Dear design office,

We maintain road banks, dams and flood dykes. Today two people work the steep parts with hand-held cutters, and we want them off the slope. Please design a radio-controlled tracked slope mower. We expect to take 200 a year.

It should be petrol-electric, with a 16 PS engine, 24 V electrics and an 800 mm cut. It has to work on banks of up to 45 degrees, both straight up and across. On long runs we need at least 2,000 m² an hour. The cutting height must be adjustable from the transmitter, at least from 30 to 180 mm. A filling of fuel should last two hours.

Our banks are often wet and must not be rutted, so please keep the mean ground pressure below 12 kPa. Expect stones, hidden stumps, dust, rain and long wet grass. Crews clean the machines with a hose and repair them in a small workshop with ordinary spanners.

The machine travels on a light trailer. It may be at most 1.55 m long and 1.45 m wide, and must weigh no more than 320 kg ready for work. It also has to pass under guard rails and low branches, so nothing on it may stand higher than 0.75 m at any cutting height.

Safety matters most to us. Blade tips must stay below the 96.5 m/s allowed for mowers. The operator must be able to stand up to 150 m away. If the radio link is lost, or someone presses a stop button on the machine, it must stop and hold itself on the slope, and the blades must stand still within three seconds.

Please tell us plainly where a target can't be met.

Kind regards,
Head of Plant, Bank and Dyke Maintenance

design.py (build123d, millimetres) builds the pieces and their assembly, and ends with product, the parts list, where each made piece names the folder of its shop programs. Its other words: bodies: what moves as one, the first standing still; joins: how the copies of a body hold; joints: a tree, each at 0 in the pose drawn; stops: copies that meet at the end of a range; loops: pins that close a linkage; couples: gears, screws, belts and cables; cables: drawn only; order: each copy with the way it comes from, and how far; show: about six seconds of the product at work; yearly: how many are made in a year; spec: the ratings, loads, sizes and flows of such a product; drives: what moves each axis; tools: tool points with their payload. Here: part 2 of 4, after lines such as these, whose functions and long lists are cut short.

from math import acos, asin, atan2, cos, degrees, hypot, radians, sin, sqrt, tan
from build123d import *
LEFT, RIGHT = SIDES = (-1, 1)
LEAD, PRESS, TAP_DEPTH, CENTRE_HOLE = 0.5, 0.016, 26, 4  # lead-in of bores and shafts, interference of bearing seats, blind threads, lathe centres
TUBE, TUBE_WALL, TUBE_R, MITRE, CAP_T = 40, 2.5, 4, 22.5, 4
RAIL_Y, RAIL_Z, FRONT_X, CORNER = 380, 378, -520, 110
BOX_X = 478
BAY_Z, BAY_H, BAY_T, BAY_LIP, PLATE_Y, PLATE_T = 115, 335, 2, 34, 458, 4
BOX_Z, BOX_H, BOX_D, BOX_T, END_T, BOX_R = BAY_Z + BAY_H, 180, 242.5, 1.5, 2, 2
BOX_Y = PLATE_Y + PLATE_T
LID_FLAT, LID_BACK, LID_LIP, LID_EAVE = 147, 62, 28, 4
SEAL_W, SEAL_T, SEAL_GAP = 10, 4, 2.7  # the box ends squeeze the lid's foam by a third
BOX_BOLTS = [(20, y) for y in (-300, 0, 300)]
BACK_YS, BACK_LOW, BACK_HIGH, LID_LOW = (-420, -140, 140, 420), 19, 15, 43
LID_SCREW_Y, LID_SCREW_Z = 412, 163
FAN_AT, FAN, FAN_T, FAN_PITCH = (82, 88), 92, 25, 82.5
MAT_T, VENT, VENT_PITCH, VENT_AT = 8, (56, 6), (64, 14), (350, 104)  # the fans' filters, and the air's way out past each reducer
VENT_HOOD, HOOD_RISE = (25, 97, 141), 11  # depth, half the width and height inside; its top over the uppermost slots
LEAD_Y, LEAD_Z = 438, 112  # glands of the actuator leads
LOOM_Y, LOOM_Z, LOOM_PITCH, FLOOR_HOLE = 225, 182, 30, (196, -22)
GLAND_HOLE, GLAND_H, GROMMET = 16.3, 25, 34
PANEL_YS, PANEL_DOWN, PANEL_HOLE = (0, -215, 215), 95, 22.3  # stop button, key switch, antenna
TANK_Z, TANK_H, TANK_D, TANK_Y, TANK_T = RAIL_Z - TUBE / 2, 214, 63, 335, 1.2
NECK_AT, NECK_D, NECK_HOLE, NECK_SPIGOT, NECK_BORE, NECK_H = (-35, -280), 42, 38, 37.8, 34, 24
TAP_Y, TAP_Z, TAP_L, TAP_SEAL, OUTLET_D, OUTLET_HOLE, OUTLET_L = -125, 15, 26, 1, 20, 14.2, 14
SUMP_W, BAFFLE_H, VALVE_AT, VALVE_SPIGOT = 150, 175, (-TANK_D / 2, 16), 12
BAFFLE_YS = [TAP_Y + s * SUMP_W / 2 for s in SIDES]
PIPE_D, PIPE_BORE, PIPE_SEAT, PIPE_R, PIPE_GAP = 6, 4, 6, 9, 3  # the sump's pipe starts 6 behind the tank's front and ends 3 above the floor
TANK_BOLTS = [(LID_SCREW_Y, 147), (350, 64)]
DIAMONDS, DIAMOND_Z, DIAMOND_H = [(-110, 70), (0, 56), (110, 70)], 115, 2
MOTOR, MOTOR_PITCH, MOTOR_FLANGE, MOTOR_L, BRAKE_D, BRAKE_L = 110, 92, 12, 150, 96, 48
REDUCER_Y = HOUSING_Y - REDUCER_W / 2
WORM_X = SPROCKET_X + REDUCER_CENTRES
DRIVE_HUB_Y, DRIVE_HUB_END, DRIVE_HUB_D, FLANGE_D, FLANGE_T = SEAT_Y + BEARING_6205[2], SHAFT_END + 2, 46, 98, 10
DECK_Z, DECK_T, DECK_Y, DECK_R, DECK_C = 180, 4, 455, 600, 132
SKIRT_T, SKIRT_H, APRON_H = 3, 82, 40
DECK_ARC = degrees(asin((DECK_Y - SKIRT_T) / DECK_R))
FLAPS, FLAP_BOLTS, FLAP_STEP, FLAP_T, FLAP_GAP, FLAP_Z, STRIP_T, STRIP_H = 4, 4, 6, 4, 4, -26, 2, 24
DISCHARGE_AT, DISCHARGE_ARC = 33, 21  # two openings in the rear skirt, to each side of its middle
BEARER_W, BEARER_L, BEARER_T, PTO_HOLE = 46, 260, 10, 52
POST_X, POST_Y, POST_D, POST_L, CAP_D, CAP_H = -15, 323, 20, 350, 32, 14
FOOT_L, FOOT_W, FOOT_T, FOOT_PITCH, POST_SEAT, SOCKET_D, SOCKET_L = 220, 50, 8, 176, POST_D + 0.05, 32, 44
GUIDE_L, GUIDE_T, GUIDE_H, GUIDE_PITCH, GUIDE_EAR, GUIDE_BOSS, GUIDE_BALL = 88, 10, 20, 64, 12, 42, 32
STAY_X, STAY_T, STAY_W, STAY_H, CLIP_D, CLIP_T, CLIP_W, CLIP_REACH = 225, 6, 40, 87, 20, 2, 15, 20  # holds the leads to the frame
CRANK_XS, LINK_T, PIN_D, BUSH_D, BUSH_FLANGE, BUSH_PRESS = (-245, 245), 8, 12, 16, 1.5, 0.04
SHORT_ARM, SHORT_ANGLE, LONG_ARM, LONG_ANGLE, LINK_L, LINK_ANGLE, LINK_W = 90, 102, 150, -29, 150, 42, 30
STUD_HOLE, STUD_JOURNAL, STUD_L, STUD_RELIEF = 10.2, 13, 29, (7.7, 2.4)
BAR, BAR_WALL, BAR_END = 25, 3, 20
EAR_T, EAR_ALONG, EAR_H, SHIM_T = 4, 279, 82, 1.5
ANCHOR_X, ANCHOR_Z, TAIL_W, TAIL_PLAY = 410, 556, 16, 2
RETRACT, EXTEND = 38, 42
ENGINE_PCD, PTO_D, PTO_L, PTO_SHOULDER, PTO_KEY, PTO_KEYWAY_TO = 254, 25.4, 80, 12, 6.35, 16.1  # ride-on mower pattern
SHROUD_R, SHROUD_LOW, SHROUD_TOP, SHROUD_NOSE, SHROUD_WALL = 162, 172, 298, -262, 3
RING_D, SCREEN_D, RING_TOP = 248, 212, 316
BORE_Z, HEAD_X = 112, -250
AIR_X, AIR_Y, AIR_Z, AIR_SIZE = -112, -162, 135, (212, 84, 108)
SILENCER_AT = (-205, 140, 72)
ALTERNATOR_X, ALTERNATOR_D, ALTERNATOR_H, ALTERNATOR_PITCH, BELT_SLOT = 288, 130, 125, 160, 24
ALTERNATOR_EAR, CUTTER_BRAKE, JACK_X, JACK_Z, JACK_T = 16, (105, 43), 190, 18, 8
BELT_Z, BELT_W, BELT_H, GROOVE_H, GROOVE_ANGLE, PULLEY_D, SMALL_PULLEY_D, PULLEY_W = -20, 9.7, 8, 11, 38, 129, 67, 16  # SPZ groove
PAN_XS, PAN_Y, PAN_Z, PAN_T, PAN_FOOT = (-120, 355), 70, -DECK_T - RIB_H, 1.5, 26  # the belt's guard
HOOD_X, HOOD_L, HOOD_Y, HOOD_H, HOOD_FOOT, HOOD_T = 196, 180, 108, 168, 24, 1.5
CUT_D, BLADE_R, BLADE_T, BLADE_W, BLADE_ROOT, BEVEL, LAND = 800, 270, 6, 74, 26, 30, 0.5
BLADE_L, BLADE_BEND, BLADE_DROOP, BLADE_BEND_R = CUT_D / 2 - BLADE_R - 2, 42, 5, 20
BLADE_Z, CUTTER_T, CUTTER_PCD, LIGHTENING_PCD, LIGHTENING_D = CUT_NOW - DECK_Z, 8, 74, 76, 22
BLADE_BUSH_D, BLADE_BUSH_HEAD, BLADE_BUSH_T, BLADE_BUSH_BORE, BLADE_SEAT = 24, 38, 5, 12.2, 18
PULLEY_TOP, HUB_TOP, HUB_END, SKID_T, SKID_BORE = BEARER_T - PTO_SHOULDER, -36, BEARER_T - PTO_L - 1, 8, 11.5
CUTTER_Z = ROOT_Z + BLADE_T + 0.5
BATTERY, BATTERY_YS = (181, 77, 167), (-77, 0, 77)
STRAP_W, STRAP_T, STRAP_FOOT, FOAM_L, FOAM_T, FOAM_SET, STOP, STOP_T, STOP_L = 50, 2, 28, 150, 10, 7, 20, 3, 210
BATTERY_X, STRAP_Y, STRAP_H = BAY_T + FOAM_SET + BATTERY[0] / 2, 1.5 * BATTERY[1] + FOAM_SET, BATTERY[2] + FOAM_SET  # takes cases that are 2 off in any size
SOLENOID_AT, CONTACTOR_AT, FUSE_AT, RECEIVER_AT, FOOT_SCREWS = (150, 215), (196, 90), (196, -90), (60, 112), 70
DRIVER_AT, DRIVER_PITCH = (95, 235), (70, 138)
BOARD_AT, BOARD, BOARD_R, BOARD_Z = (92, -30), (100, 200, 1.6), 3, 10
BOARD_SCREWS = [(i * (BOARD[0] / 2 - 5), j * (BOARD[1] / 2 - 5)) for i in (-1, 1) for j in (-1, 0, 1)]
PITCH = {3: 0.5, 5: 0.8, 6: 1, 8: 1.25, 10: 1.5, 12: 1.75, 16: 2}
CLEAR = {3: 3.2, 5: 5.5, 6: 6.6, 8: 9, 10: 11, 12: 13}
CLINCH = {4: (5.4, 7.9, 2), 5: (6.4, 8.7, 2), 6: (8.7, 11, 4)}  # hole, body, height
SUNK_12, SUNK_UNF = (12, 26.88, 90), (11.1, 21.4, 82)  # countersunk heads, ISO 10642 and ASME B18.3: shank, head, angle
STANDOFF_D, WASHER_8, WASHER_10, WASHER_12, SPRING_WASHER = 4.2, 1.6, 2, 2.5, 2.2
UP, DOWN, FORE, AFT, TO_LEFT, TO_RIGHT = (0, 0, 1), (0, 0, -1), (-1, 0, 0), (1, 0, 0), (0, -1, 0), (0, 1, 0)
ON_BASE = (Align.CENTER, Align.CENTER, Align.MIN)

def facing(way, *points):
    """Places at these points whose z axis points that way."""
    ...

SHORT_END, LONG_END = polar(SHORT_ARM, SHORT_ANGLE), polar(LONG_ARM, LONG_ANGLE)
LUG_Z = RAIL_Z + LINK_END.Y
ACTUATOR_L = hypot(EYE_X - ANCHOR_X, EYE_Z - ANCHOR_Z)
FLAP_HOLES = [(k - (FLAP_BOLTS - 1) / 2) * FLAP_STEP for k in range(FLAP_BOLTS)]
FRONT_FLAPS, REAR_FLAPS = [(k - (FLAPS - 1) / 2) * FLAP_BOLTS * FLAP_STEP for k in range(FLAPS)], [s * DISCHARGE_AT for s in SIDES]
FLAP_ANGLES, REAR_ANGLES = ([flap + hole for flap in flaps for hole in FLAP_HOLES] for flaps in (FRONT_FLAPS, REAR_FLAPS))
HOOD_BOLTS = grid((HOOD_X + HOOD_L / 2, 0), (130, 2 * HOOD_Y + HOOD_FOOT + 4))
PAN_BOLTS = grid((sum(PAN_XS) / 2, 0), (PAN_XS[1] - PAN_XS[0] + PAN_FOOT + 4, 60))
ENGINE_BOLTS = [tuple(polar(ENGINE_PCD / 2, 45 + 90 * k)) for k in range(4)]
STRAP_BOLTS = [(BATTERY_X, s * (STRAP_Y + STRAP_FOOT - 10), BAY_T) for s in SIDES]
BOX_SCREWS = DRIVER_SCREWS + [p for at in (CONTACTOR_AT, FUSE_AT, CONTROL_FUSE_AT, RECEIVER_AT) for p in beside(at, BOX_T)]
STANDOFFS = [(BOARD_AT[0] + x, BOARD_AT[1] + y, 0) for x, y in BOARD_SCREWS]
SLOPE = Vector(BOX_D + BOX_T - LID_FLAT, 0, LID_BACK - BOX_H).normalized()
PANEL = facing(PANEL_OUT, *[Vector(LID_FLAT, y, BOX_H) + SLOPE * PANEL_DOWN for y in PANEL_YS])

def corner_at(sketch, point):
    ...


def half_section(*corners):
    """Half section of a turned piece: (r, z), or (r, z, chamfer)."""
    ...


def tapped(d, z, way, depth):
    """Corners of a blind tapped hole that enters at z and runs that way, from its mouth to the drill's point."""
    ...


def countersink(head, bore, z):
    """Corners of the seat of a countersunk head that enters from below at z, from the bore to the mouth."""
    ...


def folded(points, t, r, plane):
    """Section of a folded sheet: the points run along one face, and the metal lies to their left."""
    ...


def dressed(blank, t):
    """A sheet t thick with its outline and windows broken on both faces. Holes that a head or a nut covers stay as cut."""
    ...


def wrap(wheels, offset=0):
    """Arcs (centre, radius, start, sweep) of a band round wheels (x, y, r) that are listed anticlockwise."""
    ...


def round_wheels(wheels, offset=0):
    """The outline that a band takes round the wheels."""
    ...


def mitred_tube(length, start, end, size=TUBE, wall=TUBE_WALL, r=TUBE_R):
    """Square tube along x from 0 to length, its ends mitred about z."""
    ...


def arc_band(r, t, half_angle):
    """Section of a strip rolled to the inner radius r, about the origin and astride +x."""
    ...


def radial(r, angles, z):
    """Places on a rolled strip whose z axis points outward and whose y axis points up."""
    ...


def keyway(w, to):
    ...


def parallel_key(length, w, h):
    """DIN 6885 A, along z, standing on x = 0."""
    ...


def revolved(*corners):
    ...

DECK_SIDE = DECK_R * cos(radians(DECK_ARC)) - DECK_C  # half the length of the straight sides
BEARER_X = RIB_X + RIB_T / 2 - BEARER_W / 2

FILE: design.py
def make_engine_bearer():
    """Bridges the long ribs on top of the deck, and carries two of the engine's feet"""
    with BuildPart() as bearer:
        with BuildSketch():
            with Locations((BEARER_X, 0)):
                RectangleRounded(BEARER_W, BEARER_L, 6)
            with Locations(*[point for point in ENGINE_BOLTS if point[0] > 0]):
                Circle(CLEAR[10] / 2, mode=Mode.SUBTRACT)
        extrude(amount=BEARER_T)
    return bearer.part


def make_jack_lug():
    """Holds the screw that pushes the alternator back and tensions the belt; drawn about that screw"""
    with BuildPart() as lug:
        with BuildSketch():
            with BuildLine():
                crown = CenterArc((0, 0), 12, 20, 140)
                Polyline(crown @ 1, (-18, -JACK_Z), (18, -JACK_Z), crown @ 0)
            make_face()
            Circle(CLEAR[8] / 2, mode=Mode.SUBTRACT)
        extrude(amount=JACK_T / 2, both=True)
    return lug.part


def side_skirt_blank():
    with BuildPart() as skirt:
        with BuildSketch() as outline:
            Rectangle(2 * DECK_SIDE, SKIRT_H, align=(Align.CENTER, Align.MAX))
            fillet(outline.vertices().group_by(Axis.Y)[0], 3)
        extrude(amount=SKIRT_T / 2, both=True)
    return skirt.part


def make_side_skirt():
    return dressed(side_skirt_blank(), SKIRT_T)


def make_rear_skirt():
    """Drawn about the centre of its arc; the cuttings leave by its two openings, under rubber flaps"""
    with BuildPart() as skirt:
        extrude(arc_band(DECK_R - SKIRT_T, SKIRT_T, DECK_ARC), SKIRT_H, dir=DOWN)
        for angle in REAR_FLAPS:
            extrude(arc_band(DECK_R - 2 * SKIRT_T, 3 * SKIRT_T, DISCHARGE_ARC / 2).moved(Location((0, 0, -APRON_H), angle)), SKIRT_H, dir=DOWN, mode=Mode.SUBTRACT)
        with Locations(*radial(DECK_R, REAR_ANGLES, FLAP_Z + DECK_T)):
            Hole(CLEAR[6] / 2, 10)
    return dressed(skirt.part, SKIRT_T)


def make_front_skirt():
    with BuildPart() as skirt:
        extrude(arc_band(DECK_R - SKIRT_T, SKIRT_T, DECK_ARC), APRON_H, dir=DOWN)
        with Locations(*radial(DECK_R, FLAP_ANGLES, FLAP_Z + DECK_T)):
            Hole(CLEAR[6] / 2, 10)
    return dressed(skirt.part, SKIRT_T)


FLAP_ARC = FLAP_BOLTS * FLAP_STEP / 2 - degrees(FLAP_GAP / 2 / DECK_R)
FLAP_TOP, FLAP_H = 18, 76  # from its bolts to its upper edge; in all


def make_flap():
    """Cut flat; the clamp strip bends it to the deck, as it is drawn"""
    with BuildPart() as flap:
        extrude(arc_band(DECK_R, FLAP_T, FLAP_ARC).moved(Pos(0, 0, FLAP_TOP)), FLAP_H, dir=DOWN)
        with Locations(*radial(DECK_R, FLAP_HOLES, 0)):
            Hole(CLEAR[6] / 2, 10)
    return flap.part


STRIP_END = 2  # degrees beyond the last bolt


def flap_strip(angles):
    with BuildPart() as strip:
        extrude(arc_band(DECK_R + FLAP_T, STRIP_T, angles[-1] + STRIP_END), STRIP_H / 2, both=True)
        with Locations(*radial(DECK_R, angles, 0)):
            Hole(CLEAR[6] / 2, 10)
    return strip.part


def make_clamp_strip():
    return dressed(flap_strip(FLAP_ANGLES), STRIP_T)


def make_rear_strip():
    """Clamps one flap over a discharge opening"""
    return flap_strip(FLAP_HOLES)


def make_deck_lug():
    """Drawn about its stud."""
    with BuildPart() as lug:
        with BuildSketch():
            with BuildLine():
                crown = CenterArc((0, 0), 16, 30, 120)
                Polyline(crown @ 1, (-32, DECK_Z - LUG_Z), (32, DECK_Z - LUG_Z), crown @ 0)
            make_face()
            Circle(STUD_HOLE / 2, mode=Mode.SUBTRACT)
        extrude(amount=LINK_T / 2, both=True)
    return lug.part


def make_loom_stay():
    """Stands on the deck and carries two cable clips; drawn about their bolt"""
    with BuildPart() as stay:
        with BuildSketch():
            with BuildLine():
                crown = CenterArc((0, 0), 12, 5, 170)
                Polyline(crown @ 1, (-STAY_W / 2, -STAY_H), (STAY_W / 2, -STAY_H), crown @ 0)
            make_face()
            Circle(CLEAR[6] / 2, mode=Mode.SUBTRACT)
        extrude(amount=STAY_T / 2, both=True)
    return stay.part


def make_post_foot():
    with BuildPart() as foot:
        with BuildSketch():
            RectangleRounded(FOOT_L, FOOT_W, 6)
            Circle(SOCKET_D / 2 + 0.15, mode=Mode.SUBTRACT)
            with GridLocations(FOOT_PITCH, 1, 2, 1):
                Circle(CLEAR[8] / 2, mode=Mode.SUBTRACT)
        extrude(amount=FOOT_T)
    return foot.part


def make_post_socket():
    """Welded into the foot and reamed; it takes the post's bending off the bolt below"""
    with BuildPart() as socket:
        Cylinder(SOCKET_D / 2, SOCKET_L, align=ON_BASE)
        Hole(POST_SEAT / 2)
    return socket.part


def make_guide_post():
    with BuildPart() as post:
        revolve(half_section(*tapped(12, 0, 1, TAP_DEPTH)[::-1], (POST_D / 2, 0, LEAD), (POST_D / 2, POST_L, 1), *tapped(12, POST_L, -1, TAP_DEPTH)), Axis.Z)
    return post.part


def make_post_cap():
    """Keeps the deck on its guides if a link is taken out."""
    with BuildPart() as cap:
        revolve(half_section((CLEAR[12] / 2, 0), (CAP_D / 2, 0), (CAP_D / 2, CAP_H, 3), (CLEAR[12] / 2, CAP_H)), Axis.Z)
    return cap.part


GUIDE_BACK = RAIL_Y - TUBE / 2 - POST_Y
GUIDE_BASE = GUIDE_BACK - GUIDE_T


def make_guide_block():
    """Packs the pillow block off the rail's inner face; drawn about the post."""
    with BuildPart() as block:
        with Locations((0, GUIDE_BACK - GUIDE_T / 2, 0)):
            Box(GUIDE_L, GUIDE_T, GUIDE_H)
        with Locations(*facing(TO_RIGHT, *[(s * GUIDE_PITCH / 2, GUIDE_BACK, 0) for s in SIDES])):
            Hole(CLEAR[8] / 2, GUIDE_T)
    return block.part


def make_guide_housing():
    with BuildPart() as housing:
        with BuildSketch():
            Circle(GUIDE_BOSS / 2)
            Rectangle(GUIDE_BOSS, GUIDE_BASE, align=(Align.CENTER, Align.MIN))
            with Locations((0, GUIDE_BASE)):
                Rectangle(GUIDE_L, GUIDE_EAR, align=(Align.CENTER, Align.MAX))
        extrude(amount=GUIDE_H / 2, both=True)
        Sphere(GUIDE_BALL / 2 + 0.02, mode=Mode.SUBTRACT)
        with Locations(*facing(TO_RIGHT, *[(s * GUIDE_PITCH / 2, GUIDE_BASE, 0) for s in SIDES])):
            Hole(CLEAR[8] / 2, GUIDE_EAR)
    return housing.part


def make_guide_bush():
    """A ball that runs dry and tilts with the post. It takes the links' side thrust but no moment, so the post can't cock in it:
    the four links hold the deck level, and one side may lead the other until the actuators' limit switches even them."""
    with BuildPart() as ball:
        Sphere(GUIDE_BALL / 2)
        Cylinder(GUIDE_BALL, GUIDE_H + 2, mode=Mode.INTERSECT)
        Hole(POST_D / 2 + 0.05)
    return ball.part


# ---------------------------------------------------------------- lift

def make_crank():
    """Bell crank: a bushed pivot, M10 for the bar's pin in the short arm, a seat for the link's stud in the long one."""
    with BuildPart() as crank:
        with BuildSketch():
            add(round_wheels([(0, 0, 28), (LONG_END.X, LONG_END.Y, 17), (SHORT_END.X, SHORT_END.Y, 17)]))
            Circle(BUSH_D / 2, mode=Mode.SUBTRACT)
            for end, d in ((SHORT_END, 10), (LONG_END, STUD_HOLE)):
                with Locations(end):
                    Circle(d / 2, mode=Mode.SUBTRACT)
        extrude(amount=LINK_T / 2, both=True)
    return crank.part


def make_link():
    with BuildPart() as link:
        with BuildSketch():
            with Locations((LINK_L / 2, 0)):
                SlotCenterToCenter(LINK_L, LINK_W)
            with Locations((0, 0), (LINK_L, 0)):
                Circle(BUSH_D / 2, mode=Mode.SUBTRACT)
        extrude(amount=LINK_T / 2, both=True)
    return link.part


def make_link_stud():
    """Plug-welded from behind, flush, so that the crank swings past the rail. Washer and nut seat on the journal's end and leave the link free.
    The journal is longer than the bush, so that the link finds its own place between the welded frame and the welded deck."""
    r, (neck, width) = PIN_D / 2, STUD_RELIEF
    with BuildPart() as stud:
        revolve(half_section((0, -LINK_T), (5, -LINK_T, 1), (5, 0), (r, 0), (r, STUD_JOURNAL), (neck / 2, STUD_JOURNAL), (neck / 2, STUD_JOURNAL + width),
                             (5, STUD_JOURNAL + width), (5, STUD_L, 1), (0, STUD_L)), Axis.Z)
    return stud.part


BAR_L = CRANK_XS[1] - CRANK_XS[0] + 2 * BAR_END


def make_coupling_bar():
    with BuildPart() as bar:
        add(mitred_tube(BAR_L, 0, 0, BAR, BAR_WALL))
        with Locations(*facing(TO_RIGHT, (BAR_END, 0, 0), (BAR_L - BAR_END, 0, 0))):
            Hole(BUSH_D / 2, BAR)
    return bar.part


def make_bar_ear():
    """Welded to each side of the coupling bar; drawn about the actuator's eye."""
    with BuildPart() as ear:
        with BuildSketch():
            with BuildLine():
                crown = CenterArc((0, 0), 15, 10, 160)
                Polyline(crown @ 1, (-30, -EAR_H - 4), (30, -EAR_H - 4), crown @ 0)
            make_face()
            Circle(PIN_D / 2 + 0.15, mode=Mode.SUBTRACT)
        extrude(amount=EAR_T / 2, both=True)
    return ear.part


# The actuator is drawn from its tail pin, +x toward its eye, its motor toward +y.
GEAR_FROM, GEAR_TO, BARREL_TO, ROD_D, NUT_AT, NUT_L, ACTUATOR_MOTOR = 34, 122, 262, 26, 180, 16, (74, 34, 92)


def make_actuator_gearbox():
    with BuildPart() as case:
        with BuildSketch(Plane.YZ.offset(GEAR_FROM)):
            RectangleRounded(54, 56, 10)
        extrude(amount=GEAR_TO - GEAR_FROM)
        fillet(case.edges().group_by(Axis.X)[0], 6)
        with Locations(*facing(TO_RIGHT, (ACTUATOR_MOTOR[0], -12, 0))):
            Cylinder(33, ACTUATOR_MOTOR[1] + 12, align=ON_BASE)
        with Locations(*facing(AFT, (GEAR_TO - 32, 0, 0))):  # the worm wheel's hump, and the joint of its cover
            add(revolved((0, 0), (31, 0, 3), (31, 22), (30, 22), (30, 23), (31, 23), (31, 32, 2), (0, 32)))
        with Locations(*facing(FORE, *[(GEAR_FROM, i * 17, j * 18) for i in SIDES for j in SIDES])):  # the cover's screws
            Cylinder(3.5, 2, align=ON_BASE)
        with BuildSketch(Plane.XZ):
            SlotCenterPoint((GEAR_FROM / 2, 0), (0, 0), 26)
            Circle(PIN_D / 2 + 0.05, mode=Mode.SUBTRACT)
        extrude(amount=TAIL_W / 2, both=True)
    return case.part


def make_actuator_motor():
    x, y, length = ACTUATOR_MOTOR
    with BuildPart() as motor:
        with Locations(*facing(TO_RIGHT, (x, y, 0))):
            add(revolved((0, 0), (29, 0), (29, length - 10), (31, length - 10), (31, length, 2), (10, length), (10, length + 3, 1), (0, length + 3)))
        with Locations(*facing(TO_RIGHT, *[(x + s * 21, y + length, 0) for s in SIDES])):  # tie screws
            Cylinder(4, 2.5, align=ON_BASE)
    return motor.part


def make_actuator_tube():
    with BuildPart() as tube:
        with BuildSketch(Plane.YZ.offset(GEAR_TO)):
            RectangleRounded(44, 46, 13)
            with GridLocations(44, 14, 2, 2):  # grooves of the extrusion
                Circle(1.2, mode=Mode.SUBTRACT)
            with GridLocations(14, 46, 2, 2):
                Circle(1.2, mode=Mode.SUBTRACT)
        extrude(amount=BARREL_TO - GEAR_TO - 8)
        with Locations(*facing(AFT, (0, 0, 0))):
            back, front = NUT_AT - RETRACT, NUT_AT + NUT_L + EXTEND
            add(revolved((0, back), (16.1, back), (16.1, front), (ROD_D / 2 + 0.05, front), (ROD_D / 2 + 0.05, BARREL_TO), (0, BARREL_TO)), mode=Mode.SUBTRACT)
    return tube.part


def make_actuator_wiper():
    with BuildPart() as cap:
        with BuildSketch(Plane.YZ.offset(BARREL_TO)):
            RectangleRounded(46, 48, 14)
            Circle(ROD_D / 2 + 0.05, mode=Mode.SUBTRACT)
        extrude(amount=-8)
    return cap.part


def make_actuator_rod():
    with BuildPart() as rod:
        with Locations(*facing(AFT, (0, 0, 0))):
            add(revolved((0, NUT_AT), (16, NUT_AT), (16, NUT_AT + NUT_L), (ROD_D / 2, NUT_AT + NUT_L), (ROD_D / 2, ACTUATOR_L + 14, 3), (0, ACTUATOR_L + 14)))
        with Locations(*[(ACTUATOR_L, s * (BAR / 2 + 4.7), 0) for s in SIDES]):
            Box(56, 10, ROD_D, mode=Mode.SUBTRACT)
        with Locations(*facing(TO_RIGHT, (ACTUATOR_L, 0, 0))):
            Hole(PIN_D / 2 + 0.05, ROD_D)
    return rod.part


# ---------------------------------------------------------------- engine, drawn on its mounting face

STARTER_AT, DIPSTICK_AT, FILTER_AT, PUMP_AT = (10, 168), (118, 150), (40, -118, 48), (48, -172, 250)
FUEL_FILTER_AT, FUEL_SOLENOID = (-4, -182, 248), (-187, -146, 30)
PUMP_NIPPLE, ENGINE_TERMINALS = 40, dict(starter=(52, 168, 70), earth=(126, 44, 56), loom=(124, 24, 130))


def make_engine_block():
    """Sump, crankcase, finned cylinder and head of a 452 cc single."""
    with BuildPart() as block:
        revolve(half_section((0, -3), (30, -3), (30, 0), (104, 0), (118, 14), (118, SHROUD_LOW - 14), (104, SHROUD_LOW), (0, SHROUD_LOW)), Axis.Z)
        with Locations(*ENGINE_BOLTS):
            Cylinder(16, 34, align=ON_BASE)
        with Locations((0, 0, 72)):  # the sump's flange
            Cylinder(124, 10, align=ON_BASE)
        with Locations(*facing(FORE, (0, 0, BORE_Z))):
            Cylinder(50, 220, align=ON_BASE)
        for x in range(-128, -205, -11):
            with BuildSketch(Plane.YZ.offset(x)), Locations((0, BORE_Z)):
                RectangleRounded(146, 2 * (SHROUD_LOW - BORE_Z), 22)
            extrude(amount=-4)
        with BuildSketch(Plane.YZ.offset(HEAD_X)), Locations((-10, BORE_Z)):
            RectangleRounded(150, 2 * (SHROUD_LOW - BORE_Z), 14)
        extrude(amount=42)
        with Locations(*facing(TO_LEFT, (FILTER_AT[0], 0, FILTER_AT[2]))):
            Cylinder(22, -FILTER_AT[1], align=ON_BASE)
        with Locations((STARTER_AT[0], 0, 145), (DIPSTICK_AT[0] - 30, 0, 40)):  # lugs for starter and oil filler
            Box(44, STARTER_AT[1] + 2, 20, align=(Align.CENTER, Align.MIN, Align.MIN))
        with Locations((DIPSTICK_AT[0] - 8, DIPSTICK_AT[1], 40)):
            Box(44, 36, 20, align=ON_BASE)
        for name, d in (("earth", 8), ("loom", 18)):
            with Locations(*facing(FORE, ENGINE_TERMINALS[name])):
                Cylinder(d / 2, 24, align=ON_BASE)
        Hole(17.55, SHROUD_LOW + 1)
        with Locations(*ENGINE_BOLTS):
            Hole(5, 24)
    return block.part


def make_crankshaft():
    """With flywheel and cooling fan; the lower end has a keyway and a 7/16-20 UNF hole."""
    with BuildPart() as shaft:
        revolve(half_section((0, -PTO_L + 30), (5.55, -PTO_L + 30), (5.55, -PTO_L), (PTO_D / 2, -PTO_L, 1), (PTO_D / 2, -PTO_SHOULDER), (17.5, -PTO_SHOULDER), (17.5, SHROUD_LOW + 0.1),
                             (30, SHROUD_LOW + 0.1), (30, 186), (104, 186), (104, 232), (30, 238), (30, 256), (0, 256)), Axis.Z)
        with Locations((0, 0, 230)), PolarLocations(78, 20):
            Box(50, 3, 56, align=ON_BASE, rotation=(0, 0, 25))
        with Locations((PTO_D / 2 - PTO_KEY / 2, 0, PTO_KEY_Z)):
            add(parallel_key(PTO_KEY_L, PTO_KEY, PTO_KEY), mode=Mode.SUBTRACT)
    return shaft.part


PTO_KEY_L, PTO_KEY_Z = 60, -46


def shroud_body(inset, rise=0):
    """Round behind the fan, tapering and falling toward the cylinder head."""
    top, nose = SHROUD_TOP - inset + rise, SHROUD_NOSE + inset
    with BuildPart() as body:
        extrude(round_wheels([(0, 0, SHROUD_R - inset), (SHROUD_NOSE + 30, 74, 30 - inset), (SHROUD_NOSE + 30, -74, 30 - inset)]).moved(Pos(0, 0, SHROUD_LOW - inset)), 200)
        with BuildSketch(Plane.XZ):
            with BuildLine():
                fall = JernArc((-60, top), (-1, 0), 290 - inset + rise, 48)
                Polyline(fall @ 1, ((fall @ 1).X, 100), (200, 100), (200, top), fall @ 0)
            make_face()
        extrude(amount=200, both=True, mode=Mode.INTERSECT)
        fillet([e for e in body.edges() if min(v.Z for v in e.vertices()) > SHROUD_LOW + 1], 20 - inset)
    return body.part


def make_engine_shroud():
    with BuildPart() as panel:
        with BuildSketch(Plane.XY.offset(SHROUD_LOW + 10)) as plan:
            Polygon((-236, -58), (-40, -112), (-40, 112), (-236, 58), align=None)
            fillet(plan.vertices(), 10)
        extrude(amount=150)
        add(shroud_body(0, 6), mode=Mode.INTERSECT)
    with BuildPart() as shroud:
        add([shroud_body(0), panel.part])
        add(revolved((0, SHROUD_TOP - 2), (RING_D / 2 + 12, SHROUD_TOP - 2), (RING_D / 2, RING_TOP - 8), (0, RING_TOP - 8)))
        add(shroud_body(SHROUD_WALL), mode=Mode.SUBTRACT)
        with Locations((0, 0, RING_TOP)):
            Hole(SCREEN_D / 2 - 3, 40)
        with Locations((AIR_X, AIR_Y, AIR_Z)):
            add(air_box(), mode=Mode.SUBTRACT)
        with Locations((HEAD_X + 20, 0, SHROUD_LOW), (-100, 0, SHROUD_LOW)):  # feet on head and crankcase
            Box(10, 204, 6, align=ON_BASE)
    return max(shroud.solids(), key=lambda solid: solid.volume)


def make_fan_ring():
    with BuildPart() as ring:
        revolve(half_section((SCREEN_D / 2, RING_TOP - 8), (RING_D / 2, RING_TOP - 8), (RING_D / 2, RING_TOP), (SCREEN_D / 2, RING_TOP)), Axis.Z)
        fillet(ring.edges().group_by(Axis.Z)[-1], 5)
    return ring.part


def make_fan_screen():
    with BuildPart() as screen:
        with BuildSketch(Plane.XY.offset(RING_TOP - 8)):
            for r in (SCREEN_D / 2, 78, 52):
                Circle(r)
                Circle(r - (5 if r > 100 else 2.5), mode=Mode.SUBTRACT)
            with PolarLocations(63, 28):
                Rectangle(80, 4)
            Circle(28)
            with PolarLocations(SCREEN_D / 2 - 8, 4):
                Circle(7)
        extrude(amount=5)
        with Locations((0, 0, RING_TOP - 3)), PolarLocations(SCREEN_D / 2 - 8, 4):  # screws
            Cylinder(4, 2, align=ON_BASE)
    return screen.part


def air_box():
    length, width, height = AIR_SIZE
    with BuildPart() as box:
        with BuildSketch():
            RectangleRounded(length, width, 18)
        extrude(amount=height)
        fillet(box.edges().group_by(Axis.Z)[-1], 10)
    return box.part


def make_air_cleaner():
    length, width, height = AIR_SIZE
    with BuildPart() as cleaner:
        add(air_box())
        with BuildSketch(Plane.XY.offset(18)):  # the joint of base and cover
            RectangleRounded(length + 2, width + 2, 19)
            RectangleRounded(length - 3, width - 3, 16.5, mode=Mode.SUBTRACT)
        extrude(amount=2, mode=Mode.SUBTRACT)
        with BuildSketch(Plane.XY.offset(height)):
            SlotOverall(length - 44, 48)
        extrude(amount=-4, mode=Mode.SUBTRACT)
        with BuildSketch(Plane.XY.offset(height - 4)), Locations((-12, -6)), GridLocations(104, 1, 2, 1):
            Circle(16)
            with PolarLocations(19, 6):
                Circle(5, mode=Mode.SUBTRACT)
        extrude(amount=9)
    return cleaner.part


def make_valve_cover():
    with BuildPart() as cover:
        with BuildSketch(Plane.YZ.offset(HEAD_X)), Locations((-18, BORE_Z)):
            RectangleRounded(122, 106, 16)
            with GridLocations(114, 98, 2, 2):
                Circle(9)
        extrude(amount=-6)
        with BuildSketch(Plane.YZ.offset(HEAD_X - 6)), Locations((-18, BORE_Z)):
            RectangleRounded(110, 94, 22)
        extrude(amount=-26, taper=8)
        fillet(cover.edges().group_by(Axis.X)[0], 8)
        with BuildSketch(Plane.YZ.offset(HEAD_X - 6)), Locations((-18, BORE_Z)), GridLocations(114, 98, 2, 2):
            RegularPolygon(5.5, 6)
        extrude(amount=-5)
    return cover.part


def make_carburettor():
    """On the head's inlet, under the air cleaner: intake elbow, body, float bowl, shut-off solenoid, and the levers that governor and automatic choke work."""
    with BuildPart() as carb:
        with Locations(*facing(TO_LEFT, (-229, -85, 104))):
            Cylinder(17, 62, align=ON_BASE)
            Box(40, 52, 7, align=ON_BASE)
        with Locations((-196, -146, 84)):
            Box(92, 44, 42, align=ON_BASE)
            with Locations((0, 0, -42)):
                add(revolved((0, -24), (9, -24), (9, 0), (25, 0, 6), (25, 42), (0, 42)))
            with Locations((26, 0, 42)):
                Cylinder(18, AIR_Z - 126, align=ON_BASE)
        with Locations(*facing(TO_LEFT, (-214, -168, 112), (-180, -168, 98))):
            Cylinder(6, 24, align=ON_BASE)
    return carb.part


def make_silencer():
    x, y, z = SILENCER_AT
    with BuildPart() as can:
        with Locations(SILENCER_AT):
            Box(118, 112, 84)
        fillet(can.edges(), 22)
        with Locations(*facing(TO_RIGHT, (-229, 65, z + 12))):
            Cylinder(15, 40, align=ON_BASE)
        with Locations(*facing(TO_RIGHT, (x + 14, y, z))):  # outlet
            Cylinder(12, 68, align=ON_BASE)
        with Locations(*[(x + dx, y, z) for dx in (-30, 30)]):  # bosses for the guard
            Cylinder(6, GUARD_CAGE[2] / 2 - WIRE, align=ON_BASE)
    return can.part


GUARD_CAGE, WIRE = (160, 152, 108), 4


def make_silencer_guard():
    length, width, height = GUARD_CAGE
    with BuildPart() as cage:
        for z in range(-height // 2, height // 2, 26):
            with BuildSketch(Plane.XY.offset(z)):
                RectangleRounded(length, width, 14)
                RectangleRounded(length - 2 * WIRE, width - 2 * WIRE, 14 - WIRE, mode=Mode.SUBTRACT)
            extrude(amount=WIRE)
        for x in range(-60, 61, 30):
            extrude(folded([(width / 2, -height / 2), (width / 2, height / 2), (-width / 2, height / 2), (-width / 2, 40)], WIRE, 1, Plane.YZ.offset(x)), WIRE / 2, both=True)
        for y in range(-48, 49, 32):
            extrude(folded([(length / 2, -height / 2), (length / 2, height / 2), (-length / 2, height / 2), (-length / 2, -height / 2)], WIRE, 1, Plane.XZ.offset(y)), WIRE / 2, both=True)
        split(bisect_by=Plane((0, 16 - width / 2, 0), z_dir=TO_RIGHT))  # open toward the cylinder
    return cage.part


def make_starter_motor():
    with BuildPart() as starter:
        with Locations(STARTER_AT):
            add(revolved((0, 30), (34, 30, 4), (34, 130), (22, 130), (22, 145), (0, 145)))
        with Locations(*facing(AFT, ENGINE_TERMINALS["starter"])):
            Cylinder(4, 12, align=(Align.CENTER, Align.CENTER, Align.MAX))
    return starter.part


def make_oil_filter():
    with BuildPart() as can:
        with Locations(*facing(TO_LEFT, FILTER_AT)):
            add(revolved((0, 0), (22, 0), (22, 8), (35, 8), (35, 14), (33, 14), (33, 76, 6), (0, 76)))
    return can.part


def make_dipstick():
    with BuildPart() as stick:
        with Locations(DIPSTICK_AT):
            add(revolved((0, 60), (12, 60), (12, 196), (21, 196), (21, 216, 3), (0, 216)))
    return stick.part


def make_fuel_pump():
    """Pulse pump and throttle levers on a bracket at the engine's left side."""
    x, y, z = PUMP_AT
    with BuildPart() as pump:
        with Locations((x, y + 8, 104)):
            Box(22, 4, z - 104, align=ON_BASE)
            Box(56, 4, 60, align=ON_BASE)
            Box(16, -y - 8 - sqrt(118**2 - (x - 8) ** 2), 14, align=(Align.CENTER, Align.MIN, Align.MIN))
        with Locations(*facing(TO_LEFT, (x, y + 6, z))):
            add(revolved((0, 0), (28, 0), (28, 10), (24, 10), (24, 22, 4), (0, 22)))
        with Locations(*facing(AFT, (x, y - 8, z))):
            Cylinder(4, PUMP_NIPPLE, align=ON_BASE)
        with Locations(*facing(TO_LEFT, (x - 16, y + 6, 150), (x + 16, y + 6, 126), (x, y + 6, 190))):
            Cylinder(7, 12, align=ON_BASE)
    return pump.part


def make_fuel_filter():
    """Clear bowl on the pump's outlet."""
    x, y, z = FUEL_FILTER_AT
    with BuildPart() as bowl:
        with Locations(FUEL_FILTER_AT):
            add(revolved((0, 0), (17, 0, 4), (17, 32), (19, 32), (19, 40, 2), (6, 40), (6, 46), (0, 46)))
        with Locations(*facing(AFT, (x, y, PUMP_AT[2] + 6))):
            Cylinder(4, PUMP_AT[0] - x, align=ON_BASE)
        add(make_fuel_pump(), mode=Mode.SUBTRACT)
    return bowl.part


# ---------------------------------------------------------------- alternator and cutter

def v_groove(r, z):
    """Corners of an SPZ groove, from below."""
    root = BELT_W / 2 - GROOVE_H * tan(radians(GROOVE_ANGLE / 2))
    return [(r, z - BELT_W / 2), (r - GROOVE_H, z - root), (r - GROOVE_H, z + root), (r, z + BELT_W / 2)]


ALTERNATOR_STUDS, ALTERNATOR_TOP = [(-68, -30), (-68, 30)], ALTERNATOR_H - 12


def make_alternator_case():
    """With its terminal box, and on top the spring brake that stops the cutter through the belt."""
    with BuildPart() as case:
        revolve(half_section((0, 0), (ALTERNATOR_D / 2, 0), (ALTERNATOR_D / 2, ALTERNATOR_H - 25, 6), (50, ALTERNATOR_H - 25), (50, ALTERNATOR_TOP), (0, ALTERNATOR_TOP)), Axis.Z)
        with BuildSketch():
            SlotCenterToCenter(ALTERNATOR_PITCH, 26, rotation=90)
        extrude(amount=ALTERNATOR_EAR)
        with Locations((0, 0, 50)), PolarLocations(ALTERNATOR_D / 2, 18):  # air slots
            Box(10, 8, 44, mode=Mode.SUBTRACT)
        with BuildSketch(Plane.XY.offset(ALTERNATOR_TOP)), Locations((-54, 0)):
            RectangleRounded(48, 84, 6)
        extrude(amount=-30)
        with Locations((0, 0, ALTERNATOR_TOP)):
            Cylinder(CUTTER_BRAKE[0] / 2, CUTTER_BRAKE[1], align=ON_BASE)
            with Locations(*ALTERNATOR_STUDS):
                Cylinder(4, 8, align=ON_BASE)
        add(revolved((0, 0), (8.55, 0), (8.55, 19.9), (45.5, 19.9), (45.5, 80.1), (0, 80.1)), mode=Mode.SUBTRACT)
        with GridLocations(1, ALTERNATOR_PITCH, 1, 2):
            Hole(CLEAR[8] / 2, ALTERNATOR_EAR)
    return case.part


def make_alternator_rotor():
    """With its pulley."""
    r, low, high = SMALL_PULLEY_D / 2, BELT_Z - PULLEY_W / 2, BELT_Z + PULLEY_W / 2
    with BuildPart() as rotor:
        revolve(half_section((0, low - 2), (11, low - 2), (11, low), (r, low), *v_groove(r, BELT_Z), (r, high), (8.5, high), (8.5, 20), (45, 20), (45, 80), (0, 80)), Axis.Z)
    return rotor.part


def make_belt():
    wheels = [(0, 0, PULLEY_D / 2), (ALTERNATOR_X, 0, SMALL_PULLEY_D / 2)]
    with BuildPart() as belt:
        with BuildSketch(Plane.XZ), Locations((-PULLEY_D / 2, 0)):
            inner = BELT_W / 2 - BELT_H * tan(radians(GROOVE_ANGLE / 2))
            Polygon((0, -BELT_W / 2), (BELT_H, -inner), (BELT_H, inner), (0, BELT_W / 2), align=None)
        outline = round_wheels(wheels).face().outer_wire()
        start = belt.pending_faces.pop().rotate(Axis.Z, wrap(wheels)[0][2] - 180)
        sweep(start, outline)
    return belt.part


def make_engine_pulley():
    """Its boss is drawn up through the deck against the crankshaft's shoulder."""
    bore, r, hub, low, high = PTO_D / 2 + 0.01, PULLEY_D / 2, DRIVE_HUB_D / 2, BELT_Z - PULLEY_W / 2, BELT_Z + PULLEY_W / 2
    with BuildPart() as pulley:
        revolve(half_section((bore, HUB_TOP, LEAD), (hub, HUB_TOP, LEAD), (hub, low), (r, low, LEAD), *v_groove(r, BELT_Z), (r, high, LEAD),
                             (hub, high), (hub, PULLEY_TOP, LEAD), (bore, PULLEY_TOP, LEAD)), Axis.Z)
        extrude(keyway(PTO_KEY, PTO_KEYWAY_TO), -PTO_L, mode=Mode.SUBTRACT)
        with Locations((0, 0, BELT_Z)), PolarLocations(LIGHTENING_PCD / 2, 6, 30):
            Hole(LIGHTENING_D / 2, PULLEY_W)
    return pulley.part


def make_belt_guard():
    """A pan under the deck that keeps cuttings and stones off the belt; it drains at its open corners."""
    (front, rear), under, notch = PAN_XS, -DECK_T - PAN_T, BOX_R + 2 * PAN_T
    with BuildPart() as pan:
        hat = [(front - PAN_FOOT, under), (front, under), (front, PAN_Z), (rear, PAN_Z), (rear, under), (rear + PAN_FOOT, under)]
        extrude(folded(hat, PAN_T, BOX_R, Plane.XZ), PAN_Y - notch, both=True)
        sides = [(-PAN_Y, under), (-PAN_Y, PAN_Z), (PAN_Y, PAN_Z), (PAN_Y, under)]
        extrude(folded(sides, PAN_T, BOX_R, Plane.YZ.offset(front + notch)), rear - front - 2 * notch, dir=AFT)
        Hole(PTO_HOLE / 2)
        with Locations(*PAN_BOLTS):
            Hole(CLEAR[6] / 2)
    return pan.part


def make_blade_hub():
    """Drawn from the face under its flange, where the blade carrier lies; bore and keyway for the 25.4 crankshaft."""
    bore, r, flange, low, top = PTO_D / 2 + 0.01, DRIVE_HUB_D / 2, FLANGE_D / 2, HUB_END - CUTTER_Z - CUTTER_T, HUB_TOP - CUTTER_Z - CUTTER_T
    with BuildPart() as hub:
        revolve(half_section((bore, low, LEAD), (r, low, LEAD), (r, 0), (flange, 0, LEAD), (flange, FLANGE_T, LEAD), (r, FLANGE_T), (r, top, 1), (bore, top, LEAD)), Axis.Z)
        extrude(keyway(PTO_KEY, PTO_KEYWAY_TO), top, both=True, mode=Mode.SUBTRACT)
        with PolarLocations(CUTTER_PCD / 2, 4, 45):
            Hole(5, FLANGE_T)
    return hub.part


def make_skid_washer():
    """Draws hub and pulley up the crankshaft, and sinks the centre bolt's head out of the way of stones."""
    r = DRIVE_HUB_D / 2
    with BuildPart() as washer:
        revolve(half_section(*countersink(SUNK_UNF, SKID_BORE, -SKID_T), (r, -SKID_T, 4), (r, 0), (SKID_BORE / 2, 0)), Axis.Z)
    return washer.part


def blade_carrier_blank():
    with BuildPart() as carrier:
        with BuildSketch():
            add(round_wheels([(BLADE_R, 0, 26), (0, 0, 54)]))
            add(round_wheels([(-BLADE_R, 0, 26), (0, 0, 54)]))
            Circle(DRIVE_HUB_D / 2 + 0.15, mode=Mode.SUBTRACT)
            with PolarLocations(CUTTER_PCD / 2, 4, 45):
                Circle(CLEAR[10] / 2, mode=Mode.SUBTRACT)
            with PolarLocations(BLADE_R, 2):
                Circle(BLADE_SEAT / 2, mode=Mode.SUBTRACT)
        extrude(amount=CUTTER_T)
    return carrier.part


def make_blade_carrier():
    return dressed(blade_carrier_blank(), CUTTER_T)


BLADE_TIP = Plane((BLADE_BEND, 0, 0), x_dir=AFT, z_dir=UP).rotated((0, BLADE_DROOP, 0))  # the underside beyond the bend
BLADE_EDGE = (BLADE_L - BLADE_BEND) / cos(radians(BLADE_DROOP))


def blade_blank():
    with BuildPart() as blank:
        tip = BLADE_TIP.from_local_coords((BLADE_EDGE, 0, 0))
        extrude(folded([(-2 * BLADE_ROOT, 0), (BLADE_BEND, 0), (tip.X, tip.Z)], BLADE_T, BLADE_BEND_R, Plane.XZ), BLADE_W / 2, both=True)
        with BuildSketch():  # the root's round end, and the pivot
            Rectangle(2 * BLADE_W, BLADE_W, align=(Align.MAX, Align.CENTER))
            Rectangle(BLADE_BEND + 3, BLADE_W, align=(Align.MIN, Align.CENTER))
            SlotCenterPoint((BLADE_BEND, 0), (0, 0), 2 * BLADE_ROOT, mode=Mode.SUBTRACT)
            Circle(BLADE_BUSH_D / 2 + 0.2)
        extrude(amount=2 * BLADE_T, both=True, mode=Mode.SUBTRACT)
        with BuildSketch(BLADE_TIP):  # the shoulders where the edge begins
            for s in SIDES:
                Polygon(*[(0, s * BLADE_ROOT), (4, s * BLADE_ROOT), (18, s * BLADE_W / 2), (0, s * BLADE_W / 2)][::s], align=None)
        extrude(amount=2 * BLADE_T, both=True, mode=Mode.SUBTRACT)
    return blank.part

def make_blade():
    """Swing blade, bent down so that its tip runs lower than any bolt; the leading edge is bevelled on top."""
    with BuildPart() as blade:
        add(blade_blank())
        split(bisect_by=Plane(BLADE_TIP.location * facing((0, sin(radians(BEVEL)), -cos(radians(BEVEL))), (0, -BLADE_W / 2, LAND))[0]))
    return blade.part


BLADE_BUSH_L = BLADE_T + 0.7


def make_blade_bush():
    """Its spigot sits in the carrier and takes the blade's pull of 7.5 kN. The bolt, sunk flush in its head, only clamps it, and leaves the blade free."""
    r, head, spigot, top = BLADE_BUSH_D / 2, BLADE_BUSH_HEAD / 2, BLADE_SEAT / 2 - 0.04, BLADE_BUSH_L + CUTTER_T - 0.5
    with BuildPart() as bush:
        revolve(half_section(*countersink(SUNK_12, BLADE_BUSH_BORE, -BLADE_BUSH_T), (head, -BLADE_BUSH_T, 2), (head, 0, LEAD), (r, 0), (r, BLADE_BUSH_L, 0.3),
                             (spigot, BLADE_BUSH_L), (spigot, top, LEAD), (BLADE_BUSH_BORE / 2, top)), Axis.Z)
    return bush.part


def make_alternator_hood():
    """A vented hat, open at both ends for cooling air and leads."""
    out = HOOD_Y + HOOD_FOOT
    with BuildPart() as hood:
        extrude(folded([(-out, 0), (-HOOD_Y + HOOD_T, 0), (-HOOD_Y + HOOD_T, HOOD_H), (HOOD_Y - HOOD_T, HOOD_H), (HOOD_Y - HOOD_T, 0), (out, 0)], HOOD_T, BOX_R, Plane.YZ), HOOD_L, dir=AFT)
        with BuildSketch(Plane.XZ), Locations((HOOD_L / 2, HOOD_H / 2)), GridLocations(14, 54, 9, 2):
            SlotOverall(44, 6, rotation=90)
        extrude(amount=out, both=True, mode=Mode.SUBTRACT)
        with Locations(*[(x - HOOD_X, y, 0) for x, y, _ in HOOD_BOLTS]):
            Hole(CLEAR[6] / 2, 2 * HOOD_T)
    return hood.part


# ---------------------------------------------------------------- control box and tank

def make_box_tray():
    with BuildPart() as tray:
        extrude(folded([(0, BOX_H - 4), (0, 0), (BOX_D, 0), (BOX_D, LID_BACK - 4)], BOX_T, BOX_R, Plane.XZ), BOX_Y - END_T, both=True)
        floor = [([(u, y, 0) for u, y in BOX_BOLTS], CLEAR[6]), (BOX_SCREWS, CLINCH[4][0]), (STANDOFFS, STANDOFF_D), ([FLOOR_HOLE], GROMMET)]
        walls = [([(0, s * LID_SCREW_Y, LID_SCREW_Z) for s in SIDES] + [(BOX_D, y, z) for y in BACK_YS for z in (BACK_HIGH, LID_LOW)], CLINCH[5][0]),
                 ([(0, s * TANK_BOLTS[0][0], TANK_Z + TANK_BOLTS[0][1] - BOX_Z) for s in SIDES], CLINCH[6][0]), ([(0, s * LEAD_Y, LEAD_Z) for s in SIDES], GLAND_HOLE)]
        for way, holes in ((UP, floor), (AFT, walls)):
            for points, d in holes:
                with Locations(*facing(way, *points)):
                    Hole(d / 2, 2 * BOX_T)
        with BuildSketch(), Locations(*[(WORM_X - BOX_X, s * REDUCER_Y) for s in SIDES]):  # each motor is unbolted and lifted out through here
            RectangleRounded(MOTOR + 4, MOTOR + 4, 6)
        extrude(amount=BOX_T, mode=Mode.SUBTRACT)
    return tray.part


def under_lid(depth, short=0):
    """Rear end, ridge and front end of a line that lies so far under the lid's outer face, and stops so short of the walls."""
    fall, rear = atan2(-SLOPE.Z, SLOPE.X), BOX_D - short
    return [(rear, BOX_H - (rear - LID_FLAT) * tan(fall) - depth / cos(fall)), (LID_FLAT - depth * tan(fall / 2), BOX_H - depth), (short, BOX_H - depth)]


def make_box_end():
    """With three rings of slots and four screw holes for a 92 mm fan, which draws its air in here."""
    with BuildPart() as end:
        with BuildSketch() as outline:
            Polygon((0, 0), (BOX_D, 0), *under_lid(BOX_T + SEAL_GAP), align=None)
            fillet(outline.vertices().filter_by_position(Axis.Y, 1, BOX_H), BOX_R + 0.5)
            with Locations(FAN_AT):
                with GridLocations(FAN_PITCH, FAN_PITCH, 2, 2):
                    Circle(2.6, mode=Mode.SUBTRACT)
                for r, gap in ((18, 19), (28, 12), (38, 9)):
                    for k in range(4):
                        SlotArc(Edge.make_circle(r, start_angle=45 + 90 * k + gap, end_angle=135 + 90 * k - gap), 6.5, mode=Mode.SUBTRACT)
        extrude(amount=END_T / 2, both=True)
    return end.part


def box_lid_blank():
    back = BOX_D + BOX_T
    with BuildPart() as lid:
        extrude(folded([(back, LID_LIP), (back, LID_BACK), (LID_FLAT, BOX_H), (-BOX_T, BOX_H), (-BOX_T, BOX_H - LID_LIP)], BOX_T, BOX_R, Plane.XZ), BOX_Y + LID_EAVE, both=True)
        with Locations(*facing(AFT, *[(0, s * LID_SCREW_Y, LID_SCREW_Z) for s in SIDES], *[(BOX_D, y, LID_LOW) for y in BACK_YS])):
            Hole(CLEAR[5] / 2, 2 * BOX_T)
        with Locations(*PANEL):
            Hole(PANEL_HOLE / 2, 2 * BOX_T)
    return lid.part


def make_box_lid():
    return dressed(box_lid_blank(), BOX_T)


def make_lid_seal():
    """Foam tape in the lid, over a box end; drawn at its free thickness"""
    with BuildPart() as seal:
        extrude(folded(under_lid(BOX_T, 2.5), SEAL_T, 0.5, Plane.XZ), SEAL_W / 2, both=True)
    return seal.part


def rear_cover_blank():
    """Drawn from the bay's underside"""
    with BuildPart() as cover:
        with BuildSketch():
            with Locations((0, 4)):
                RectangleRounded(2 * BOX_Y, BAY_H + LID_LIP - 6, 4, align=(Align.CENTER, Align.MIN))
            with Locations(*[(y, z) for y in BACK_YS for z in (BACK_LOW, BAY_H + BACK_HIGH)]):
                Circle(CLEAR[5] / 2, mode=Mode.SUBTRACT)
            with Locations(*[(s * VENT_AT[0], VENT_AT[1]) for s in SIDES]), GridLocations(*VENT_PITCH, 3, 9):  # the fans' air comes down past motors and reducers and leaves here
                SlotOverall(*VENT, mode=Mode.SUBTRACT)
            with Locations((0, BAY_H - BAY_LIP)), GridLocations(*VENT_PITCH, 3, 1):  # over the batteries
                SlotOverall(*VENT, mode=Mode.SUBTRACT)
        extrude(amount=BOX_T)
    return cover.part


def make_rear_cover():
    return dressed(rear_cover_blank(), BOX_T)


def make_vent_hood():
    """Welded to the rear cover over a group of slots, it turns a jet away; the air leaves below. Its upper corners are still open by 5. Drawn from the cover's outer face"""
    (deep, half, high), notch = VENT_HOOD, BOX_R + 2 * BOX_T
    with BuildPart() as hood:
        extrude(folded([(0, half), (deep, half), (deep, -half), (0, -half)], BOX_T, BOX_R, Plane.XY.offset(-notch)), high - notch, dir=DOWN)
        extrude(folded([(0, 0), (deep, 0), (deep, -high)], BOX_T, BOX_R, Plane.XZ), half - notch, both=True)
    return hood.part


def diamond(side):
    """An emboss whose flat top has that side, rising to z = DIAMOND_H."""
    with BuildPart() as boss:
        with BuildSketch():
            Rectangle(side + 2 * DIAMOND_H, side + 2 * DIAMOND_H, rotation=45)
        extrude(amount=DIAMOND_H, taper=45)
    return boss.part


def make_tank_shell():
    """Top, front and bottom of the tank; the diamonds stiffen the front."""
    with BuildPart() as shell:
        extrude(folded([(-TANK_T, TANK_H), (-TANK_D, TANK_H), (-TANK_D, 0), (-TANK_T, 0)], TANK_T, BOX_R, Plane.XZ), TANK_Y, both=True)
        for y, side in DIAMONDS:
            with Locations(*facing(FORE, (-TANK_D, y, DIAMOND_Z))):
                add(diamond(side))
                with Locations((0, 0, -TANK_T)):
                    add(diamond(side), mode=Mode.SUBTRACT)
        with Locations((*NECK_AT, TANK_H)):
            Hole(NECK_HOLE / 2, 2 * TANK_T)
        with Locations(*facing(FORE, (-TANK_D, TAP_Y, TAP_Z))):
            Hole(OUTLET_HOLE / 2, 2 * TANK_T)
    return shell.part


def tank_back_blank():
    """Its ears bolt to bay and box; the baffles' edges come through its slits, and are welded from outside and dressed flush."""
    (wide, high), (narrow, low) = TANK_BOLTS
    side = [(TANK_Y + 3, 0), (TANK_Y + 3, low - 20), (narrow + 12, low - 14), (narrow + 12, high - 36), (wide + 12, high - 14), (wide + 12, high + 14), (TANK_Y + 3, high + 40), (TANK_Y + 3, TANK_H + 2)]
    with BuildPart() as back:
        with BuildSketch() as outline:
            Polygon(*side, *[(-y, z) for y, z in side[::-1]], align=None)
            fillet(outline.vertices(), 3)
            with Locations(*[(s * y, z) for s in SIDES for y, z in TANK_BOLTS]):
                Circle(CLEAR[6] / 2, mode=Mode.SUBTRACT)
            with Locations(*[(y, 0) for y in BAFFLE_YS]):
                Rectangle(TANK_T + 0.3, 2 * BAFFLE_H + 0.4, mode=Mode.SUBTRACT)
        extrude(amount=-TANK_T)
    return back.part


def make_tank_back():
    return dressed(tank_back_blank(), TANK_T)


def make_tank_end():
    with BuildPart() as end:
        with BuildSketch() as outline:
            with Locations((-TANK_T, TANK_T)):
                Rectangle(TANK_D - 2 * TANK_T, TANK_H - 2 * TANK_T, align=(Align.MAX, Align.MIN))
            fillet(outline.vertices().group_by(Axis.X)[0], BOX_R + 0.2)
        extrude(amount=TANK_T / 2, both=True)
    return end.part


def make_tank_baffle():
    """Two of these wall in a sump round the outlet. Across a slope, fuel runs in through the upper one's valve and the lower one holds it:
    0.9 litres at 45 degrees, and every turn fills it again"""
    with BuildPart() as baffle:
        with BuildSketch() as outline:
            with Locations((0, TANK_T)):
                Rectangle(TANK_D - TANK_T, BAFFLE_H - TANK_T, align=(Align.MAX, Align.MIN))
            fillet(corner_at(outline, (-TANK_D, 0)), BOX_R + 0.2)
            with Locations(VALVE_AT):
                Circle(VALVE_SPIGOT / 2 + 0.1, mode=Mode.SUBTRACT)
        extrude(amount=TANK_T / 2, both=True)
    return baffle.part


def make_sump_valve():
    """Opens toward +z, into the sump; its ball isn't drawn"""
    spigot = VALVE_SPIGOT / 2
    return revolved((3.5, -4), (spigot, -4), (spigot, 0), (8, 0), (8, 16, 1), (5.5, 16), (5.5, 4), (3.5, 2))


def make_filler_neck():
    """M42 x 2 for the cap."""
    with BuildPart() as neck:
        bore, spigot = NECK_BORE / 2, NECK_SPIGOT / 2
        revolve(half_section((bore, -2), (spigot, -2), (spigot, 0), (NECK_D / 2, 0), (NECK_D / 2, NECK_H, 1.5), (bore, NECK_H)), Axis.Z)
    return neck.part


def make_tank_outlet():
    """Tapped M10 for the fuel tap after welding; its inner end takes the sump's pipe."""
    spigot, seat, bore, core = OUTLET_HOLE / 2 - 0.1, PIPE_D / 2 + 0.05, PIPE_BORE / 2, (10 - PITCH[10]) / 2
    with BuildPart() as boss:
        revolve(half_section((seat, -PIPE_SEAT - 5), (spigot, -PIPE_SEAT - 5), (spigot, 0), (OUTLET_D / 2, 0), (OUTLET_D / 2, OUTLET_L, LEAD), (5, OUTLET_L),
                             (5, 2), (core, 2), (core, -4), (bore, -5), (bore, -PIPE_SEAT), (seat, -PIPE_SEAT)), Axis.Z)
    return boss.part


def make_sump_pipe():
    """Draws the fuel from the middle of the sump's floor; drawn flat, from where the outlet's axis meets the tank's front"""
    with BuildPart() as pipe:
        with BuildLine() as path:
            FilletPolyline((PIPE_SEAT, 0), (TANK_D / 2, 0), (TANK_D / 2, TANK_T + PIPE_GAP - TAP_Z), radius=PIPE_R)
        with BuildSketch(Plane(path.wire() @ 0, z_dir=path.wire() % 0)):
            Circle(PIPE_D / 2)
            Circle(PIPE_BORE / 2, mode=Mode.SUBTRACT)
        sweep(path=path.wire())
    return pipe.part


def make_fuel_cap():
    """Seals on the neck's mouth. It breathes through a float valve under the middle, which shuts when fuel reaches it; the relief still lets air in."""
    with BuildPart() as cap:
        revolve(half_section((NECK_D / 2, -10), (28, -10), (32, -4), (32, 6, 3), (16, 8), (15, 7), (14, 8), (0, 9), (0, -20), (9, -20, 2), (9, 0), (NECK_D / 2, 0)), Axis.Z)
        with Locations((0, 0, -4)), PolarLocations(34, 24):
            Cylinder(2.6, 12, mode=Mode.SUBTRACT)
    return cap.part


def make_fuel_tap():
    with BuildPart() as tap:
        revolve(half_section((2, -12), (5, -12), (5, 0), (8, 0), (8, 14, 1), (4, 14), (4, TAP_L, 1), (2, TAP_L)), Axis.Z)
        with Locations((4, 0, 7)):  # lever
            Box(18, 4, 8, align=(Align.MIN, Align.CENTER, Align.CENTER))
    return tap.part


# ---------------------------------------------------------------- electrics

BATTERY_POSTS = [(s * 72, 20) for s in SIDES]


def make_battery():
    with BuildPart() as battery:
        Box(*BATTERY, align=ON_BASE)
        fillet(battery.edges(), 2.5)
        with Locations(*[(x, y, BATTERY[2]) for x, y in BATTERY_POSTS]):
            Cylinder(7, 6, align=ON_BASE)
    return battery.part


def make_battery_strap():
    out = STRAP_Y + STRAP_FOOT
    with BuildPart() as strap:
        extrude(folded([(-out, 0), (-STRAP_Y, 0), (-STRAP_Y, STRAP_H), (STRAP_Y, STRAP_H), (STRAP_Y, 0), (out, 0)], STRAP_T, BOX_R, Plane.YZ), STRAP_W / 2, both=True)
        with Locations(*[(0, y, 0) for _, y, _ in STRAP_BOLTS]):
            Hole(CLEAR[6] / 2, 2 * STRAP_T)
    return strap.part


def make_battery_pad():
    """Foam inside the strap and on the bay's front wall, drawn at its free thickness."""
    with BuildPart() as pad:
        with BuildSketch():
            Rectangle(STRAP_W, FOAM_L)
        extrude(amount=-FOAM_T)
    return pad.part


UNIT_FOOT = 3


def footed_unit(size, studs, stud_d=8, stud_h=10):
    """A small electric part on a foot with two screw holes, with terminals on its top."""
    with BuildPart() as unit:
        with BuildSketch():
            SlotCenterToCenter(FOOT_SCREWS, 16, rotation=90)
        extrude(amount=UNIT_FOOT)
        with BuildSketch():
            RectangleRounded(*size[:2], 8)
        extrude(amount=size[2])
        with Locations(*[(x, y, size[2]) for x, y in studs]):
            Cylinder(stud_d / 2, stud_h, align=ON_BASE)
        with GridLocations(1, FOOT_SCREWS, 1, 2):
            Hole(2.3, UNIT_FOOT)
    return unit.part


RELAY_SIZE, FUSE_SIZE, RECEIVER_SIZE = (48, 54, 42), (30, 56, 22), (28, 46, 15)
RELAY_STUDS, FUSE_STUDS, RECEIVER_PINS = [(8, -16), (8, 16), (-14, -14), (-14, 14)], [(0, -18), (0, 18)], [(0, -14), (0, 14)]


def make_contactor():
    return footed_unit(RELAY_SIZE, RELAY_STUDS)


def make_fuse_holder():
    return footed_unit(FUSE_SIZE, FUSE_STUDS)


def make_receiver():
    return footed_unit(RECEIVER_SIZE, RECEIVER_PINS, 7, 4)


DRIVER_SIZE, DRIVER_STUDS = (92, 122, 44), dict(plus=(38, -44), minus=(26, 44), phases=(-26, 0), hall=(-26, -40), signal=(-38, 40))


def make_motor_driver():
    with BuildPart() as driver:
        with BuildSketch():
            RectangleRounded(DRIVER_SIZE[0], DRIVER_PITCH[1] + 14, 4)
        extrude(amount=UNIT_FOOT)
        Box(*DRIVER_SIZE, align=ON_BASE)
        with Locations((0, 0, DRIVER_SIZE[2])):
            with GridLocations(8, 1, 5, 1):
                Box(4, DRIVER_SIZE[1], 20, mode=Mode.SUBTRACT)
            with Locations(*DRIVER_STUDS.values()):
                Cylinder(6, 6, align=ON_BASE)
        with GridLocations(*DRIVER_PITCH, 2, 2):
            Hole(2.3, UNIT_FOOT)
    return driver.part


def make_control_board():
    with BuildPart() as board:
        with BuildSketch():
            RectangleRounded(*BOARD[:2], BOARD_R)
            with Locations(*BOARD_SCREWS):
                Circle(CLEAR[3] / 2, mode=Mode.SUBTRACT)
        extrude(amount=BOARD[2])
    return board.part


def make_fan():
    with BuildPart() as fan:
        with BuildSketch():
            RectangleRounded(FAN, FAN, 5)
            Circle(FAN / 2 - 2, mode=Mode.SUBTRACT)
            Circle(16)
            with PolarLocations(30, 7):
                Rectangle(33, 5, rotation=18)
            with GridLocations(FAN_PITCH, FAN_PITCH, 2, 2):
                Circle(1.9, mode=Mode.SUBTRACT)
        extrude(amount=-FAN_T)
    return fan.part


def make_fan_filter():
    """Frame and grid; the mat in it isn't drawn"""
    with BuildPart() as frame:
        with BuildSketch():
            RectangleRounded(FAN, FAN, 5)
            Circle(FAN / 2 - 2, mode=Mode.SUBTRACT)
            with GridLocations(FAN_PITCH, FAN_PITCH, 2, 2):
                Circle(2.6, mode=Mode.SUBTRACT)
        extrude(amount=-MAT_T)
        with BuildSketch(Plane.XY.offset(-MAT_T)), PolarLocations(0, 3, angular_range=180):
            Rectangle(FAN - 2, 2)
        extrude(amount=2)
    return frame.part


PANEL_NECK, PANEL_BODY = 12, 34


def panel_part(*head):
    """A switch for a 22 mm panel hole, with an M22 x 1 neck and its contacts behind that: the panel's face is z = 0."""
    return revolved((0, -PANEL_BODY), (9.5, -PANEL_BODY), (9.5, -PANEL_NECK), (11, -PANEL_NECK), (11, 0), *head)


def make_stop_button():
    return panel_part((15, 0), (15, 8), (9, 8), (9, 18), (20, 18), (20, 28, 4), (0, 30))


def make_key_switch():
    with BuildPart() as switch:
        add(panel_part((14, 0), (14, 7, 2), (0, 7)))
        with BuildSketch(Plane.XZ), Locations((0, 16)):
            RectangleRounded(20, 22, 6)
        extrude(amount=2, both=True)
    return switch.part


def make_antenna():
    """It radiates from the plastic dome outside the lid, which is its ground plane; only the M22 x 1 neck and the coaxial lead go inside."""
    return revolved((0, -PANEL_NECK), (11, -PANEL_NECK), (11, 0), (20, 0), (18, 16, 5), (0, 16))


def panel_nut(d, across, height):
    with BuildPart() as nut:
        add(hexagon(across, height))
        Hole(d / 2)
    return nut.part
